Farmers and conveyor builders keep asking us for a pillow block: a ball bearing in a foot-mounted block that carries a 40 mm h7 shaft along a machine frame. I want to make 200,000 a year. It has to drop onto frames laid out for ISO 3228 size 208, so the shaft centre is 49.2 mm above the frame and it's held by two M14 bolts 137 mm apart. Those frames are welded and hand drilled: a bolt can sit 2 mm off along that line and 1 mm off across it, and the shaft can run 1.5 degrees out of true, or 4 degrees while it's being fitted. The frame's flange is 60 mm wide. Keep the block under 205 mm long, 125 mm high with everything on it, and 2.5 kg.

Normal duty is 4 kN pressing down at 500 rpm, for 10,000 hours. Fans run it at up to 1,500 rpm. It must survive 15 kN down and 7.5 kN up now and then, plus 3 kN along the shaft either way. It lives outdoors in dust and rain, from -15 to 80 °C. People must be able to grease it in place with a hand gun. They fit it with ordinary hand tools on a plain shaft, with no flats or keyways, and when the bearing wears out they want to replace that and keep the block.

Cost ex works should stay under 6 euros. We're a normal bearing works, with lathes, machining centres, presses, grinding, heat treatment and assembly lines. Around us are iron, steel and aluminium foundries, die casters, forges, sheet metal and welding shops, sintering, plastics and rubber moulders, and the usual catalogue suppliers.

The designer's answer:

**What the loads ask of the bearing**

Ten thousand hours at 500 rpm is 300 million turns. At 4 kN that needs a dynamic rating of 4 × 300^(1/3) = 26.8 kN. The 15 kN shock needs a static rating above 15 kN. Both press toward the frame. The 7.5 kN upward load is smaller, but it pulls on the cap of the block, which is the weaker way for any block on feet.

Nine 12 mm balls on a 60 mm pitch circle give a dynamic rating of about 29.1 kN, so life is (29.1/4)³ = 385 million turns, or 12,800 hours. The static rating is about 14 × 9 × 12² = 18.1 kN by the usual factor, and I rate it at 17.8 kN. Nine 11 mm balls would last only about 8,000 hours.

Ten 12 mm balls can't be fitted. They go in through the crescent left when the inner ring is pushed aside. Its lands allow 8 mm of shift, which leaves room for ball centres over about 195 degrees. Nine touching balls span 185 degrees and ten span 208.

The sphere follows from this stack: a 40 mm bore, 4 mm of steel under each raceway and 12 mm balls come to 80 mm across. At a shaft height of 49.2 mm that leaves 9.2 mm of iron under the seat.

**Letting the shaft find its own line**

One option is a spherical raceway, on which the inner ring tilts inside the outer. The seal lips would then tilt too. They run 8.75 mm from the plane of the balls, so 1.5 degrees moves them 0.23 mm, nearly all of their 0.25 mm squeeze.

So the whole bearing swivels instead. The outer ring's outside is an 80 mm sphere in a matching seat, and the seals never see the misalignment. Seat and ring are gauged and paired to a grip of 0.006 to 0.012 mm, so that friction holds the angle and stops the ring from creeping. For that, both are sorted into size classes 0.003 mm wide. At mid fit the seat presses with about 1.8 N/mm², and I estimate 45 N m to swivel it, or 90 N at half a metre along the shaft, still to be tested.

That grip settles the housing's material. Aluminium grows more than bearing steel, and at 80 °C an aluminium seat would open by about 0.05 mm, nearly six times the nominal grip. Cast iron stays close to the steel.

**Getting the bearing in and out of a solid block**

A split block with a bolted cap is the obvious way to trap a sphere. Lugs for M8 cap screws would reach about 57 mm from the shaft's centre line, while a socket on the foot bolt's nut begins at about 54 mm. The cap also adds a second casting, two milled joints and screws, all of them added cost under a 6 euro aim.

I keep the block in one piece and cast two loading slots in its rear mouth, 82 mm across and 28 mm high close to the plane of the balls. The 21 mm wide outer ring enters edgewise through them and is swung 90 degrees, and the seat then holds it both ways. A worn insert leaves by the same route. The slots lie at the sides, where the vertical loads don't press.

**Gripping a plain shaft**

A tapered sleeve would centre the shaft well, but even a 2.5 mm sleeve wall would leave only 1.5 mm of steel under the inner raceway. I use two M8 x 1 set screws, 120 degrees apart, in a long end of the inner ring. They sit 22.2 mm from the plane of the balls, where a key passes the housing's face. At 8.5 N m each presses with about 8.5/(0.2 × 0.008) = 5.3 kN.

**A housing shaped by bolts, load and mass**

The base is 184 x 54 mm and fits the flange. The bolt slots are 17 x 21 mm, which leaves an M14 bolt 3.5 mm either way along the line and 1.5 mm across. The feet are flat over 30 mm for the washers. Each flank is hollowed between two ribs, because the solid flank would reach 56 mm from the centre line and a 28 mm washer begins at 54.5 mm.

The ring is 44 mm wide at the feet and leans in to about 30 mm at the crown. Carried up at the full 54 mm it would weigh about 0.27 kg more and use up the mass allowance. An arch in each side of the base separates the foot pads, and a rib 24 mm wide under the seat, flush with them, takes the downward load straight into the frame.

At this volume green sand casting suits the shape. The mould parts in the plane of the balls, with 1.5 degrees of draft both ways, and a small core at each foot forms the hollow and the bolt slot. Only the base, the nipple's port and the seat are machined.

**Grease in, dirt out**

A straight nipple in the crown feeds a groove in the seat, which faces a groove in the ring. Both lie 6 mm from the plane of the balls, on the side away from the loading slots. They still overlap at 2 degrees of tilt, and the ring covers the port and the seat's groove to about 4.5. Two 1.2 mm holes lead inward between raceway and seal.

Each seal is nitrile rubber on a steel washer and snaps into the outer ring. Its lip leans outward and lets old grease escape. At 1,500 rpm it rubs at π × 0.052 × 25 = 4.1 m/s, which nitrile stands. A pressed slinger turns outside it, 0.4 mm from the ring's recess, and throws off water and grit.

**Making the rest at 200,000 a year**

- Both rings are turned from soft 100Cr6 tube, which wastes less steel than bar, then hardened and ground. The inner ring is hardened only round its raceway, so its threads stay tough.
- The cage is two pressed strip halves joined by nine cold-headed rivets.
- Seal washers and slingers are pressed from strip.
- Balls, set screws and the nipple are bought to standard sizes.

**Order of assembly**

1. Gauge the raceways and choose the balls. Push the inner ring aside, feed in nine balls, centre the ring and space them.
2. Lay on the cage halves and set the rivets. Wash, and fill with about 5 ml of lithium grease.
3. Snap in the seals, press on the slingers and turn the set screws in level with the bore.
4. Pair the insert with a housing of its size class, pass it through the slots, swing it home and screw in the nipple.

**Check against the brief**

- Frame fit: missed in one corner. Axis at 49.2 mm, slots 137 mm apart, and the slots take bolts 2 mm off along and 1 mm across. With both at once, toward the ring, a washer's rim just touches the root fillet of a rib and can't lie flat, so that fillet must shrink from 3 to about 2 mm before release.
- Size: met. 184 mm long (limit 205), a 54 mm base on the 60 mm flange, 109.3 mm high over the nipple (limit 125).
- Mass: met. 2 kg nominal, and about 2.25 kg worked from the volumes, under the 2.5 kg allowed.
- Life at 4 kN and 500 rpm: met, 12,800 hours calculated against 10,000.
- 15 kN down: met. The static rating is 17.8 kN, and the seat sees 15,000/(80 × 21) = 9 N/mm², in iron that yields at 250.
- 7.5 kN up: to be tested. At 8.9 kN the flanks carry 4,450 N over about 320 mm², or 14 N/mm², but bending adds to it. I estimate a local peak of 145 N/mm² at the nipple's hole. Grey iron with a strength of 200 would leave a factor of 1.4, too little for a brittle metal around a running shaft, so the housing is poured in spheroidal graphite iron EN-GJS-400-15. It costs more, but it yields at 250 and breaks at 400, which gives factors of 1.7 and 2.8. A heavy repeated load should press toward the base.
- 3 kN along the shaft: to be tested. The raceways are rated for 3.5 kN. Friction at the three contacts on the shaft gives 3 × 5.3 × 0.15 = 2.4 kN, so the screws' cup points must bite for the rest. On an oily shaft, with friction of 0.1 and the screws a quarter slacker, it's only 3 × 4 × 0.1 = 1.2 kN. Until a test shows that the points hold, the fitting sheet must call for a clamp collar at each end of the inner ring on any shaft that can push harder than that. The collars aren't in the model yet.
- Misalignment: met, 2 degrees with the grease way open (1.5 asked) and 5 at rest (4 asked in fitting).
- 1,500 rpm: to be tested for heat. The sliding fit can put the shaft about 0.02 mm off centre, which a fan will feel, so it has to be balanced in place. At 4 kN the life there is only 385 million/90,000 = 4,300 hours, so I need the fans' real load and hours from the buyer.
- -15 to 80 °C: to be tested. Nitrile and grease allow it. The housing's iron and the bearing steel expand alike to about a millionth per degree, either way. From gauging at 20 °C that can cost the seat 80 × 35 × 10⁻⁶ = 0.003 mm of grip at -15 °C, or 80 × 60 × 10⁻⁶ = 0.005 mm at 80 °C. A pair gauged at zero would come loose, so pairing starts at 0.006 mm and the loosest pair keeps about 0.001 mm. Whether that little still stops the ring from creeping is for the test to show. Dust and rain: to be tested.
- Hand tools: met for the screws and bolts, with a 4 mm key and a spanner. Swivelling is to be tested: the tightest pair takes about 45 × 12/9 = 60 N m, or 120 N at half a metre.
- Plain shaft: the screws need no flats or keyways, but their hold at 3 kN is open, as above.
- Replaceable bearing: to be tested. A new insert goes in by the same slots, but it keeps the grip only if it's of the housing's size class, so the class must be marked on both, which the model doesn't show yet, and spares sold by it.
- Greasing in place: to be tested. The way in is open, but the pressure at which the lips let old grease out is only an estimate, under 1 bar.
- Cost: not costed. The one-piece casting, the cored bolt slots, the set screws and the pressed cage serve it. The spheroidal graphite iron and the narrow size classes work against it. Suppliers' quotes and our own line times have to settle it.
- 200,000 a year: not shown. The processes suit it, but the same line times must prove it, above all for gauging and pairing.

One more point is open: a heavy sideways load would bear on a loading slot, where only the front half of the seat is left. The buyer must say how hard any belt or chain pulls that way, and the seat must be worked out for it.

design.py (build123d, millimetres) builds the pieces and their assembly, and ends with product, the parts list, where each made piece names the folder of its shop programs.

FILE: design.py
"""Pillow block ball bearing unit, size 208, for a 40 mm shaft. The shaft lies along x."""
import math

from build123d import *


# Housing, ISO 3228: base, slots and axis of the UCP 208
AXIS_HEIGHT = 49.2
BASE_LENGTH, BASE_WIDTH, FOOT_HEIGHT = 184, 54, 18
BOLT_SPACING, SLOT_LENGTH, SLOT_WIDTH = 137, 21, 17  # for M14 bolts
PAD_LENGTH, ARCH_STEP, ARCH_HEIGHT = 53, 1.5, 3.5
RIB_WIDTH = 24  # under the seat, flush with the pads: it passes the load straight into the frame
CROWN_D, BODY_WIDTH = 100, 44  # the body is this wide where it leaves the feet
FACE_LEAN, FLANK_LEAN, DRAFT = 5, 10, 1.5  # the draft runs both ways from the plane of the balls
DECK_WIDTH = 30  # the feet are flat over this width, for the bolts' washers
HOLLOW_FLOOR, HOLLOW_WIDTH, HOLLOW_R = 49, 24, 4.5  # between the ribs of each flank
BODY_R, EDGE_R, CORNER_R, ROOT_R = 3, 2, 3, 3
SPHERE_D = 80
SEAT_WIDTH, SEAT_GRIP = 23, 0.009  # seat and insert are gauged and paired to a grip of 0.006 to 0.012, which swivels at about 45 N m
MOUTH_D, MOUTH_AT = 82, 18  # the mouths' cone starts from this size in the plane of the balls, and their flare meets it here
LOADING_WIDTH = 28  # two slots in the rear mouth, at the unloaded sides, as far as the plane of the balls
GREASE_AT = -6  # grooves and holes, from the plane of the balls
SEAT_GROOVE_WIDTH, SEAT_GROOVE_D = 2, 81.5
NIPPLE_AT = -3.8  # the port ends within the groove, so that the tilted ring still covers it
SPOT_D, SPOT_HEIGHT = 10, 98.8  # the nipple's seat

# Rings and balls, ISO 9628
BORE_D = 40.01  # 40 +0.018/0, which slides on a 40 h7 shaft
LAND_D, INNER_LENGTH, SHORT_END, END_R = 52, 49.2, 19, 2
OUTER_WIDTH, OUTER_BORE_D, OUTER_CHAMFER = 21, 68, 0.4
BALLS, BALL_D, PITCH_D = 9, 12, 60
RACE_R, RADIAL_PLAY = 6.2, 0.03
RING_GROOVE_WIDTH, RING_GROOVE_D = 1.5, 78
FEED_D, FEED_ANGLES = 1.2, (90, 270)  # grease holes midway between raceway and seal, at the unloaded sides
SEAL_AT, RECESS_D = 7.5, 71.2
SEAL_GROOVE_WIDTH, SEAL_GROOVE_D, SEAL_GROOVE_R, SEAL_RAMP = 1.3, 72, 0.5, 0.5
SCREW_D, SCREW_PITCH, SCREW_LENGTH, SCREW_KEY = 8, 1, 8, 4
CUP_D, CUP_LAND = 5, 0.3
SCREW_SINK_D = 9  # a countersink that spares the seal's lip on its way over the holes
SCREW_FROM_END, SCREW_ANGLES = 8, (-50, 70)

# Cage
CAGE_T, POCKET_PLAY, POCKET_ROOT_R = 0.8, 0.15, 2
CAGE_WIDTH = 6.5
RIVET_D, RIVET_HOLE_D, RIVET_HEAD_D, RIVET_HEAD_HEIGHT = 1.5, 1.6, 2.8, 0.9

# Seals and slingers
WASHER_D, WASHER_BORE_D, WASHER_T = 69, 57, 0.5
RUBBER_T, RUBBER_BLEND, BEAD_SQUEEZE, BEAD_CHAMFER = 0.8, 0.5, 0.2, 0.3
LIP_SQUEEZE, LIP_LEAN, LIP_FLAT = 0.25, 0.6, 0.3  # the lip leans outward and lets old grease pass
SLINGER_D, SLINGER_T, SLINGER_HEIGHT, SLINGER_BEND_R, SLINGER_GRIP = 70.4, 0.6, 5.2, 1.8, 0.08
SLINGER_BORE_LIMIT = 0.04  # either way: the flanging punch sizes the hub, so that the widest one still grips the land
SLINGER_AT = 9.7  # inside the outer ring's recess and clear of the fitted lip; the pressing sleeve stops on the inner ring's end

# Grease nipple, DIN 71412 A
GREASE_NIPPLE_D = 6  # thread, major diameter
GREASE_NIPPLE_DEEP = 5.5  # length of the thread
GREASE_NIPPLE_AF = 7  # hexagon, across flats
GREASE_NIPPLE_BODY = 3  # height of the hexagon
GREASE_NIPPLE_ANGLE = 0  # the head's lean from the thread's axis
GREASE_NIPPLE_Z = 3  # height at which the head's axis leaves the thread's
GREASE_NIPPLE_OUT = 0  # along the head's axis to its foot
GREASE_NIPPLE_HEAD = 6.5  # diameter of the head's bead, which the coupler grips
GREASE_NIPPLE_PITCH = 1

LONG_END = INNER_LENGTH - SHORT_END
SCREW_AT = SCREW_FROM_END - LONG_END
INNER_RACE_CENTRE = (PITCH_D - BALL_D) / 2 - RADIAL_PLAY / 4 + RACE_R
OUTER_RACE_CENTRE = (PITCH_D + BALL_D) / 2 + RADIAL_PLAY / 4 - RACE_R
SEAT_D = SPHERE_D - SEAT_GRIP
SEAT_EDGE_R = math.sqrt(SEAT_D**2 - SEAT_WIDTH**2) / 2
SLINGER_BORE_D = LAND_D - SLINGER_GRIP
POCKET_R = BALL_D / 2 + POCKET_PLAY
RIVET_HEAD_R = (RIVET_HEAD_D**2 / 4 + RIVET_HEAD_HEIGHT**2) / (2 * RIVET_HEAD_HEIGHT)
BALL_STEP = 360 / BALLS
CENTRE = (0, 0, AXIS_HEIGHT)
ON_FLOOR = (Align.CENTER, Align.CENTER, Align.MIN)
HANGING = (Align.CENTER, Align.CENTER, Align.MAX)


def tan(degrees):
    return math.tan(math.radians(degrees))


def polar(radius, degrees):
    return radius * math.cos(math.radians(degrees)), radius * math.sin(math.radians(degrees))


def make_feet():
    """The rear half of the base, as a plain bar."""
    with BuildPart() as feet:
        with BuildSketch(Plane.XZ):
            edge = FOOT_HEIGHT - (BASE_WIDTH - DECK_WIDTH) / 2 * tan(DRAFT)
            Polygon((0, 0), (BASE_WIDTH / 2, 0), (BASE_WIDTH / 2, edge), (DECK_WIDTH / 2, FOOT_HEIGHT), (0, FOOT_HEIGHT), align=None)
        extrude(amount=BASE_LENGTH, both=True)
        with BuildSketch() as plan:
            Trapezoid(BASE_LENGTH, BASE_WIDTH / 2, 90 - DRAFT, rotation=-90, align=(Align.CENTER, Align.MIN))
            fillet(plan.vertices().group_by(Axis.X)[-1], CORNER_R)
        extrude(amount=CROWN_D, mode=Mode.INTERSECT)
        fillet([e for e in feet.edges() if e.center().Z > FOOT_HEIGHT - 1 and (e.center().X > DECK_WIDTH / 2 + 1 or abs(e.center().Y) > 1)], EDGE_R)
    return feet.part


def make_housing_body():
    """The iron outside: two feet, and the ring with its ribbed flanks. The rear half is drawn and mirrored."""
    with BuildPart() as body:
        with BuildSketch(Plane.YZ):
            y, rise = polar(CROWN_D / 2, FLANK_LEAN)
            z, root = AXIS_HEIGHT + rise, FOOT_HEIGHT - ROOT_R
            toe = y + (z - root) * tan(FLANK_LEAN)
            with BuildLine():
                Polyline((-y, z), (-toe, root), (toe, root), (y, z))
                ThreePointArc((y, z), (0, AXIS_HEIGHT + CROWN_D / 2), (-y, z))
            make_face()
        extrude(amount=BASE_WIDTH / 2, taper=DRAFT)
        split(bisect_by=Plane((BODY_WIDTH / 2, 0, FOOT_HEIGHT), z_dir=(-1, 0, -tan(FACE_LEAN))))
        fillet([e for e in body.edges() if e.center().Z > FOOT_HEIGHT and e.center().X > 1], BODY_R)

        with BuildSketch(Plane.XY.offset(root)):
            with GridLocations(0, 2 * HOLLOW_FLOOR + HOLLOW_WIDTH, 1, 2):
                RectangleRounded(HOLLOW_WIDTH, HOLLOW_WIDTH, HOLLOW_R)
        extrude(amount=CROWN_D, taper=-DRAFT, mode=Mode.SUBTRACT)
        fillet([e for e in body.edges(Select.NEW) if e.center().Z > FOOT_HEIGHT and e.center().X > 1], EDGE_R)

        add(make_feet())
        fillet([e for e in body.edges(Select.NEW) if e.center().X > 1], ROOT_R)
        mirror(about=Plane.YZ)
    return body.part


def make_housing_room(stock=0):
    """The cast passage through the ring: a throat with so much stock, two flared mouths and the loading slots."""
    mouth_r, end_r = (MOUTH_D / 2 + x * tan(DRAFT) for x in (MOUTH_AT, BASE_WIDTH))
    flare = (MOUTH_AT - SEAT_WIDTH / 2) / (mouth_r - SEAT_EDGE_R)
    throat, throat_r = SEAT_WIDTH / 2 - stock * flare, SEAT_EDGE_R - stock
    with BuildPart() as room:
        with BuildSketch(Plane.YZ.offset(BASE_WIDTH)) as slots:
            with Locations((0, AXIS_HEIGHT)):
                Circle(end_r)
                Rectangle(CROWN_D, LOADING_WIDTH + 2 * BASE_WIDTH * tan(DRAFT), mode=Mode.INTERSECT)
            fillet(slots.vertices(), HOLLOW_R)
        extrude(amount=-BASE_WIDTH, taper=DRAFT)
        fillet(room.faces().sort_by(Axis.X)[0].edges(), EDGE_R)
        with BuildSketch(Plane.XY.offset(AXIS_HEIGHT)):
            half = [(throat, throat_r), (MOUTH_AT, mouth_r), (BASE_WIDTH, end_r), (BASE_WIDTH, 0)]
            Polygon(*half[::-1], (0, throat_r - throat * tan(DRAFT)), *[(-x, r) for x, r in half], align=None)
        revolve(axis=Axis(CENTRE, (1, 0, 0)))
    return room.part


def make_housing_relief():
    """The arch in each side of the base, as deep as the rib."""
    pad, below = BASE_LENGTH / 2 - PAD_LENGTH, 2 * ROOT_R
    with BuildPart() as relief:
        with BuildSketch(Plane.YZ.offset(BASE_WIDTH / 2)) as arch:
            with BuildLine():
                Polyline((pad - ARCH_STEP, ARCH_STEP), (pad + below, -below), (-pad - below, -below), (ARCH_STEP - pad, ARCH_STEP))
                ThreePointArc((ARCH_STEP - pad, ARCH_STEP), (0, ARCH_HEIGHT), (pad - ARCH_STEP, ARCH_STEP))
            make_face()
            fillet(arch.vertices().group_by(Axis.Y)[-1], HOLLOW_R)
        extrude(amount=(RIB_WIDTH - BASE_WIDTH) / 2, taper=DRAFT)
        fillet([e for e in relief.faces().sort_by(Axis.X)[0].edges() if e.center().Z > -ROOT_R], ROOT_R)
        mirror(about=Plane.YZ)
    return relief.part


def make_bolt_slots():
    with BuildPart() as slots:
        with BuildSketch():
            with GridLocations(0, BOLT_SPACING, 1, 2):
                SlotOverall(SLOT_LENGTH, SLOT_WIDTH, rotation=90)
        extrude(amount=FOOT_HEIGHT + ROOT_R, taper=-DRAFT)
    return slots.part


def make_housing():
    with BuildPart() as housing:
        add(make_housing_body())
        add([make_housing_room(), make_housing_relief(), make_bolt_slots()], mode=Mode.SUBTRACT)
        with BuildSketch(Plane.XY.offset(AXIS_HEIGHT)):  # spherical seat and grease groove
            Circle(SEAT_D / 2)
            Rectangle(SEAT_WIDTH, SEAT_D, align=(Align.CENTER, Align.MIN), mode=Mode.INTERSECT)
            with Locations((GREASE_AT, 0)):
                Rectangle(SEAT_GROOVE_WIDTH, SEAT_GROOVE_D / 2, align=(Align.CENTER, Align.MIN))
        revolve(axis=Axis(CENTRE, (1, 0, 0)), mode=Mode.SUBTRACT)
        with Locations((NIPPLE_AT, 0, SPOT_HEIGHT)):  # nipple port, M6 x 1
            Cylinder(SPOT_D / 2, SPOT_D, align=ON_FLOOR, mode=Mode.SUBTRACT)
            Hole(GREASE_NIPPLE_D / 2, SPOT_HEIGHT - AXIS_HEIGHT)
    return housing.part


def make_outer_ring():
    with BuildSketch() as recess:  # for a seal, with the groove that holds its bead
        corner, ramp = (SEAL_GROOVE_D / 2, SEAL_AT), SEAL_AT + SEAL_GROOVE_WIDTH
        Polygon((0, SEAL_AT), corner, (SEAL_GROOVE_D / 2, ramp), (RECESS_D / 2, ramp + SEAL_RAMP), (RECESS_D / 2, OUTER_WIDTH), (0, OUTER_WIDTH), align=None)
        fillet(recess.vertices().sort_by_distance(corner)[0], SEAL_GROOVE_R)
    with BuildPart() as ring:
        with BuildSketch(Plane.XZ) as section:
            Circle(SPHERE_D / 2)
            with Locations((OUTER_BORE_D / 2, 0)):
                Rectangle(SPHERE_D, OUTER_WIDTH, align=(Align.MIN, Align.CENTER), mode=Mode.INTERSECT)
            with Locations((OUTER_RACE_CENTRE, 0)):
                Circle(RACE_R, mode=Mode.SUBTRACT)
            add([recess.sketch, mirror(recess.sketch, Plane.XZ, mode=Mode.PRIVATE)], mode=Mode.SUBTRACT)
            ends = section.vertices().group_by(Axis.Y)
            chamfer(ends[0] + ends[-1], OUTER_CHAMFER)
            with Locations((RING_GROOVE_D / 2, GREASE_AT)):
                Rectangle(SPHERE_D - RING_GROOVE_D, RING_GROOVE_WIDTH, align=(Align.MIN, Align.CENTER), mode=Mode.SUBTRACT)
        revolve(axis=Axis.Z)
        for angle in FEED_ANGLES:
            with Locations(Rot(Z=angle) * Plane.YZ.location * Pos(0, GREASE_AT, SPHERE_D / 2)):
                Hole(FEED_D / 2, SPHERE_D - OUTER_BORE_D)
    return ring.part


def make_inner_ring():
    with BuildPart() as ring:
        with BuildSketch(Plane.XZ) as section:
            with Locations((BORE_D / 2, -LONG_END)):
                Rectangle((LAND_D - BORE_D) / 2, INNER_LENGTH, align=Align.MIN)
            fillet(section.vertices(), END_R)
            with Locations((INNER_RACE_CENTRE, 0)):
                Circle(RACE_R, mode=Mode.SUBTRACT)
        revolve(axis=Axis.Z)
        for angle in SCREW_ANGLES:  # M8 x 1
            with Locations(Rot(Z=angle) * Plane.YZ.location * Pos(0, SCREW_AT, LAND_D / 2)):
                CounterSinkHole(SCREW_D / 2, SCREW_SINK_D / 2, LAND_D - BORE_D, 90)
    return ring.part


def make_pockets(radius, root_r, level, outside_d=PITCH_D + 2 * BALL_D):
    """One face of the cage as a solid: a disc with a round-rooted dome at each ball."""
    root_z = level + root_r
    root_x = math.sqrt((radius + root_r) ** 2 - root_z**2)
    share = radius / (radius + root_r)
    with BuildPart() as dome:
        with BuildSketch(Plane.XZ):
            with BuildLine():
                Polyline((0, radius), (0, level), (root_x, level))
                RadiusArc((root_x, level), (root_x * share, root_z * share), root_r)
                RadiusArc((root_x * share, root_z * share), (0, radius), -radius)
            make_face()
        revolve(axis=Axis.Z)
    with BuildPart() as pockets:
        with Locations((0, 0, level)):
            Cylinder(outside_d / 2, BALL_D, align=HANGING)
        with PolarLocations(PITCH_D / 2, BALLS):
            add(dome.part)
    return pockets.part


def make_cage_half():
    with BuildPart() as cage:
        with BuildSketch():
            Circle((PITCH_D + CAGE_WIDTH) / 2)
            Circle((PITCH_D - CAGE_WIDTH) / 2, mode=Mode.SUBTRACT)
            with PolarLocations(PITCH_D / 2, BALLS, BALL_STEP / 2):
                Circle(RIVET_HOLE_D / 2, mode=Mode.SUBTRACT)
        extrude(amount=BALL_D)
        add(make_pockets(POCKET_R + CAGE_T, POCKET_ROOT_R, CAGE_T), mode=Mode.INTERSECT)
        add(make_pockets(POCKET_R, POCKET_ROOT_R + CAGE_T, 0), mode=Mode.SUBTRACT)
    return cage.part


def make_rivet():
    """As set, with a round head on each side of the cage."""
    with BuildPart() as rivet:
        with BuildSketch(Plane.XZ):
            with BuildLine():
                Polyline((0, CAGE_T + RIVET_HEAD_HEIGHT), (0, 0), (RIVET_D / 2, 0), (RIVET_D / 2, CAGE_T), (RIVET_HEAD_D / 2, CAGE_T))
                RadiusArc((RIVET_HEAD_D / 2, CAGE_T), (0, CAGE_T + RIVET_HEAD_HEIGHT), -RIVET_HEAD_R)
            make_face()
        revolve(axis=Axis.Z)
        mirror(about=Plane.XY)
    return rivet.part


def make_seal_washer():
    with BuildPart() as washer:
        with BuildSketch():
            Circle(WASHER_D / 2)
            Circle(WASHER_BORE_D / 2, mode=Mode.SUBTRACT)
        extrude(amount=WASHER_T)
    return washer.part


def seal_section():
    """The rubber's inboard and outboard sides, each from the lip's edge to the bead."""
    lip, root, rim, bead = LAND_D / 2 - LIP_SQUEEZE, WASHER_BORE_D / 2 - RUBBER_BLEND, WASHER_D / 2, SEAL_GROOVE_D / 2 + BEAD_SQUEEZE
    skin, edge, top = WASHER_T + RUBBER_T, WASHER_T + LIP_LEAN, SEAL_GROOVE_WIDTH
    inboard = [(lip, edge + LIP_FLAT), (lip, edge), (root, WASHER_T), (rim, WASHER_T), (rim, 0), (bead - SEAL_GROOVE_R, 0), (bead, top / 2)]
    outboard = [(lip, edge + LIP_FLAT), (lip + LIP_FLAT, edge + 2 * LIP_FLAT), (root + RUBBER_BLEND, skin), (rim - RUBBER_BLEND, skin),
                (rim, top + BEAD_CHAMFER), (bead - BEAD_CHAMFER, top + BEAD_CHAMFER), (bead, top), (bead, top / 2)]
    return inboard, outboard


def make_seal():
    inboard, outboard = seal_section()
    with BuildPart() as seal:
        with BuildSketch(Plane.XZ):
            Polygon(*inboard, *outboard[-2:0:-1], align=None)
        revolve(axis=Axis.Z)
    return seal.part


def make_slinger():
    hub = SLINGER_BORE_D / 2
    with BuildPart() as slinger:
        with BuildSketch(Plane.XZ) as section:
            with Locations((hub, 0)):
                Rectangle(SLINGER_D / 2 - hub, SLINGER_T, align=Align.MIN)
                Rectangle(SLINGER_T, SLINGER_HEIGHT, align=Align.MIN)
            fillet(section.vertices().sort_by_distance((hub + SLINGER_T, SLINGER_T))[0], SLINGER_BEND_R)
            fillet(section.vertices().sort_by_distance((hub, 0))[0], SLINGER_BEND_R + SLINGER_T)
        revolve(axis=Axis.Z)
    return slinger.part


def make_ball():
    with BuildPart() as ball:
        Sphere(BALL_D / 2)
    return ball.part


def make_set_screw():
    """Cup point, ISO 4029; the point stands on z = 0."""
    # the cup's edge is knurled against shaking loose and is drawn smooth
    with BuildPart() as screw:
        Cylinder(SCREW_D / 2, SCREW_LENGTH, align=ON_FLOOR)
        chamfer(screw.edges().group_by(Axis.Z)[0], (SCREW_D - CUP_D) / 2 - CUP_LAND)
        chamfer(screw.edges().group_by(Axis.Z)[-1], SCREW_PITCH / 2)
        Cone(CUP_D / 2, 0, CUP_D / 2 * tan(30), align=ON_FLOOR, mode=Mode.SUBTRACT)
        with BuildSketch(Plane.XY.offset(SCREW_LENGTH)):
            RegularPolygon(SCREW_KEY / 2, 6, major_radius=False)
        extrude(amount=-SCREW_KEY, mode=Mode.SUBTRACT)
    return screw.part


def make_grease_nipple_nipple():
    lean = math.radians(GREASE_NIPPLE_ANGLE)
    along = (math.sin(lean), 0, math.cos(lean))
    with BuildPart() as nipple:
        Cylinder(GREASE_NIPPLE_D / 2, GREASE_NIPPLE_DEEP, align=(Align.CENTER, Align.CENTER, Align.MAX))
        chamfer(nipple.edges().group_by(Axis.Z)[0], 0.6)
        with BuildSketch():
            RegularPolygon(GREASE_NIPPLE_AF / 2, 6, major_radius=False, rotation=30)  # a flat faces +x
        extrude(amount=GREASE_NIPPLE_BODY)
        with BuildSketch(Plane(origin=(0, 0, GREASE_NIPPLE_Z), x_dir=(along[2], 0, -along[0]), z_dir=(0, -1, 0))):  # half the head
            f = GREASE_NIPPLE_OUT
            Polygon((0, 0), (3, 0), (3, f), (2.45, f + 1.4), (2.45, f + 2.8), (GREASE_NIPPLE_HEAD / 2, f + 3.8), (GREASE_NIPPLE_HEAD / 2, f + 4.9), (1.6, f + 7.5), (0, f + 7.5), align=None)
        revolve(axis=Axis((0, 0, GREASE_NIPPLE_Z), along))
        with Locations(Plane(origin=(0, 0, GREASE_NIPPLE_Z), x_dir=(along[2], 0, -along[0]), z_dir=along).offset(GREASE_NIPPLE_OUT + 7.5)):
            Cylinder(1, 1, mode=Mode.SUBTRACT)
            with Locations((0, 0, -0.9)):
                Sphere(0.9)  # the ball that closes it
        with Locations((0, 0, -GREASE_NIPPLE_DEEP)):
            Cylinder(1.25, GREASE_NIPPLE_DEEP + GREASE_NIPPLE_Z, align=(Align.CENTER, Align.CENTER, Align.MIN), mode=Mode.SUBTRACT)
    return nipple.part


if __name__ == "__main__":
    rear = Pos(CENTRE) * Rot(Y=90)  # z along the shaft, x down
    front = rear * Rot(X=180)
    ball, cage_half, rivet, set_screw = make_ball(), make_cage_half(), make_rivet(), make_set_screw()
    seal_washer, seal, slinger = make_seal_washer(), make_seal(), make_slinger()
    assembly = Compound(children=[
        Location() * make_housing(),  # Housing-1
        rear * make_outer_ring(),  # Outer ring-1
        rear * make_inner_ring(),  # Inner ring-1
        *[rear * place * ball for place in PolarLocations(PITCH_D / 2, BALLS)],  # Ball
        *[side * cage_half for side in (front, rear)],  # Cage half
        *[rear * place * rivet for place in PolarLocations(PITCH_D / 2, BALLS, BALL_STEP / 2)],  # Rivet
        *[side * Pos(Z=SEAL_AT) * seal_washer for side in (front, rear)],  # Seal washer
        *[side * Pos(Z=SEAL_AT) * seal for side in (front, rear)],  # Seal
        *[side * Pos(Z=SLINGER_AT) * slinger for side in (front, rear)],  # Slinger
        *[rear * Rot(Z=angle) * Pos(BORE_D / 2, 0, SCREW_AT) * Rot(Y=90) * set_screw for angle in SCREW_ANGLES],  # Set screw
        Pos(NIPPLE_AT, 0, SPOT_HEIGHT) * make_grease_nipple_nipple(),  # Grease nipple-1
    ])

    balls = [f"Ball-{n + 1}" for n in range(BALLS)]
    rivets = [f"Rivet-{n + 1}" for n in range(BALLS)]
    screws = ["Set screw-1", "Set screw-2"]
    shaft_way, slot_way = (1, 0, 0), (0, 1, 0)
    screw_ways = [Vector(0, *polar(1, angle - 90)) for angle in SCREW_ANGLES]
    cage_ratio = (1 - BALL_D / PITCH_D) / 2
    ball_ratio = -cage_ratio * (PITCH_D + BALL_D) / BALL_D
    sidestep = 2  # lets the long end pass the seat's edge

    product = {
        "name": "Pillow block ball bearing unit, size 208",
        "yearly": 200000,
        "part_of": "conveyor or other machine with a 40 mm shaft",
        "stands": False,
        "mounted": ["Housing-1"],
        "pieces": {
            "Housing": {"folder": "housing", "material": "ductile cast iron EN-GJS-400-15", "finish": "#0082c3 paint"},
            "Outer ring": {"folder": "outer_ring", "material": "bearing steel 100Cr6", "finish": "bright steel"},
            "Inner ring": {"folder": "inner_ring", "material": "bearing steel 100Cr6", "finish": "bright steel"},
            "Cage half": {"folder": "cage_half", "material": "steel DC01", "finish": "bright steel"},
            "Rivet": {"folder": "rivet", "material": "cold-heading steel C10C", "finish": "blackened steel", "set": True},
            "Seal washer": {"folder": "seal_washer", "material": "steel DC01", "finish": "phosphated steel"},
            "Seal": {"folder": "seal", "material": "rubber NBR", "finish": "black rubber"},
            "Slinger": {"folder": "slinger", "material": "steel DC01", "finish": "blackened steel"},
            "Ball": {"bought": f"BALL {BALL_D}"},
            "Set screw": {"bought": "socket set screw M8x1 x 8, knurled cup point, 45H", "material": "alloy steel 42CrMo4", "finish": "blackened steel", "grams": 2.4,
                          "threads": [{"male": True, "d": SCREW_D, "pitch": SCREW_PITCH, "from": [0, 0, 0], "to": [0, 0, SCREW_LENGTH]}]},
            "Grease nipple": {"bought": "grease nipple M6, DIN 71412 A, straight", "material": "brass", "finish": "brass", "grams": 3.3,
                              "threads": [{"male": True, "d": GREASE_NIPPLE_D, "pitch": GREASE_NIPPLE_PITCH, "from": [0, 0, -GREASE_NIPPLE_DEEP], "to": [0, 0, 0]}]},
        },
        "bodies": {
            "housing": ["Housing-1", "Grease nipple-1"],
            "outer ring": ["Outer ring-1", "Seal washer-1", "Seal washer-2", "Seal-1", "Seal-2"],
            "inner ring": ["Inner ring-1", "Slinger-1", "Slinger-2"],
            "cage": ["Cage half-1", "Cage half-2", *rivets],
            **{name.lower(): [name] for name in balls + screws},
        },
        "joins": [
            *[[f"Seal-{n}", f"Seal washer-{n}", "overmould"] for n in (1, 2)],
            *[[f"Seal-{n}", "Outer ring-1", "snap"] for n in (1, 2)],
            *[[f"Slinger-{n}", "Inner ring-1", "press"] for n in (1, 2)],
            *[[name, f"Cage half-{n}", "stake"] for name in rivets for n in (1, 2)],  # the tail is set over the front half; the rear half lies under the ready head
        ],
        "joints": [
            # on a shaft the insert works within 2 degrees and may stand at 5; without one it swings square, to leave by the loading slots
            {"name": "align", "type": "ball", "on": "housing", "moves": "outer ring", "at": CENTRE, "axis": shaft_way, "range": [-90, 90], "holds_by": ["Outer ring-1", "Housing-1"]},
            {"name": "shaft", "type": "hinge", "on": "outer ring", "moves": "inner ring", "at": CENTRE, "axis": shaft_way},
            {"name": "cage", "type": "hinge", "on": "outer ring", "moves": "cage", "at": CENTRE, "axis": shaft_way},
            *[{"name": name.lower(), "type": "hinge", "on": "cage", "moves": name.lower(), "at": Vector(CENTRE) + (0, *polar(PITCH_D / 2, n * BALL_STEP - 90)), "axis": shaft_way}
              for n, name in enumerate(balls)],
            # a quarter turn in, each point is stopped by the machine's shaft, which is not drawn
            *[{"name": name.lower(), "type": "screw", "on": "inner ring", "moves": name.lower(), "at": Vector(SCREW_AT, 0, AXIS_HEIGHT) + way * BORE_D / 2, "axis": -way,
               "pitch": SCREW_PITCH, "range": [-7 * 360, 90], "comes_out": True} for name, way in zip(screws, screw_ways)],
        ],
        "couples": [
            {"follows": "cage", "drive": "shaft", "ratio": cage_ratio, "friction": True, "planet": True, "between": ["Ball-1", "Outer ring-1"]},
            *[{"follows": name.lower(), "drive": "shaft", "ratio": ball_ratio, "friction": True, "planet": True, "between": [name, "Inner ring-1"]} for name in balls],
        ],
        "order": [
            # the rubber is moulded onto its washer, not put on
            *[{"group": f"seal {n}", "steps": [{"put": [f"Seal washer-{n}"]}, {"put": [f"Seal-{n}"], "from": [way, 0, 0], "travel": 10}]} for n, way in ((1, -1), (2, 1))],
            {"group": "insert", "steps": [
                {"put": ["Outer ring-1"]},
                {"put": ["Inner ring-1"], "from": [-1, 0, 0], "travel": 40},
                *[{"put": [balls[n]], "turn": {"at": CENTRE, "axis": shaft_way, "angle": -n * BALL_STEP},
                   "aside": {"Inner ring-1": [0, 0, 5]}, "path": [[0, 0, 2.2], [40, 0, 0]]} for n in (4, -4, 3, -3, 2, -2, 1, -1, 0)],
                {"put": ["Cage half-1"], "from": [-1, 0, 0], "travel": 40},
                {"put": ["Cage half-2"], "from": [1, 0, 0], "travel": 40},
                {"put": rivets, "from": [1, 0, 0], "travel": 40},
                {"put": ["@seal 1"], "from": [-1, 0, 0], "travel": 30},
                {"put": ["@seal 2"], "from": [1, 0, 0], "travel": 30},
                {"put": ["Slinger-1"], "from": [-1, 0, 0], "travel": 30},
                {"put": ["Slinger-2"], "from": [1, 0, 0], "travel": 30},
                *[{"put": [name], "from": way, "travel": 15} for name, way in zip(screws, screw_ways)],
            ]},
            {"put": ["Housing-1"]},
            {"put": ["@insert"], "turn": {"at": CENTRE, "axis": slot_way, "angle": 90}, "path": [[SEAT_WIDTH / 2, 0, -sidestep], [SPHERE_D, 0, 0]]},
            {"put": ["Grease nipple-1"], "from": [0, 0, 1], "travel": 15},
        ],
        "show": [
            {"move": {name.lower(): -540 for name in screws}, "seconds": 0.7},
            {"move": {"align.tilt": 5}, "seconds": 0.6},
            {"move": {"align.tilt": -5}, "seconds": 0.8},
            {"move": {"align.tilt": 0}, "seconds": 0.6},
            {"move": {name.lower(): 0 for name in screws}, "seconds": 0.7},
            {"move": {"shaft": 900}, "seconds": 3, "steady": True},
        ],
        "tolerances": {"Slinger": {"features": [{"at": [SLINGER_BORE_D / 2, 0, SLINGER_HEIGHT - SLINGER_T], "size": [-SLINGER_BORE_LIMIT, SLINGER_BORE_LIMIT]}]}},
        "fills": [{"in": "Outer ring-1", "of": "lithium grease", "litres": 0.005}],
        "spec": {
            "size": [None, BASE_LENGTH, None],
            "grams": 2000,
            "mates": [["Housing-1", "UCP 208"]],
            "loads": [{"on": "Inner ring-1", "newtons": 17800, "way": [0, 0, -1], "at": [0, 0, AXIS_HEIGHT - BORE_D / 2]},  # the static rating
                      {"on": "Inner ring-1", "newtons": 8900, "way": [0, 0, 1], "at": [0, 0, AXIS_HEIGHT + BORE_D / 2]},  # half of it, away from the base
                      {"on": "Inner ring-1", "newtons": 3500, "way": shaft_way}],
            # from under the nipple to the balls; the lips lift below 1 bar
            "flows": [{"of": "grease", "bar": 1, "bore": 1, "in": [NIPPLE_AT, 0, SPOT_HEIGHT - GREASE_NIPPLE_DEEP - 1], "out": [GREASE_AT, 0, AXIS_HEIGHT + PITCH_D / 2]}],
        },
    }
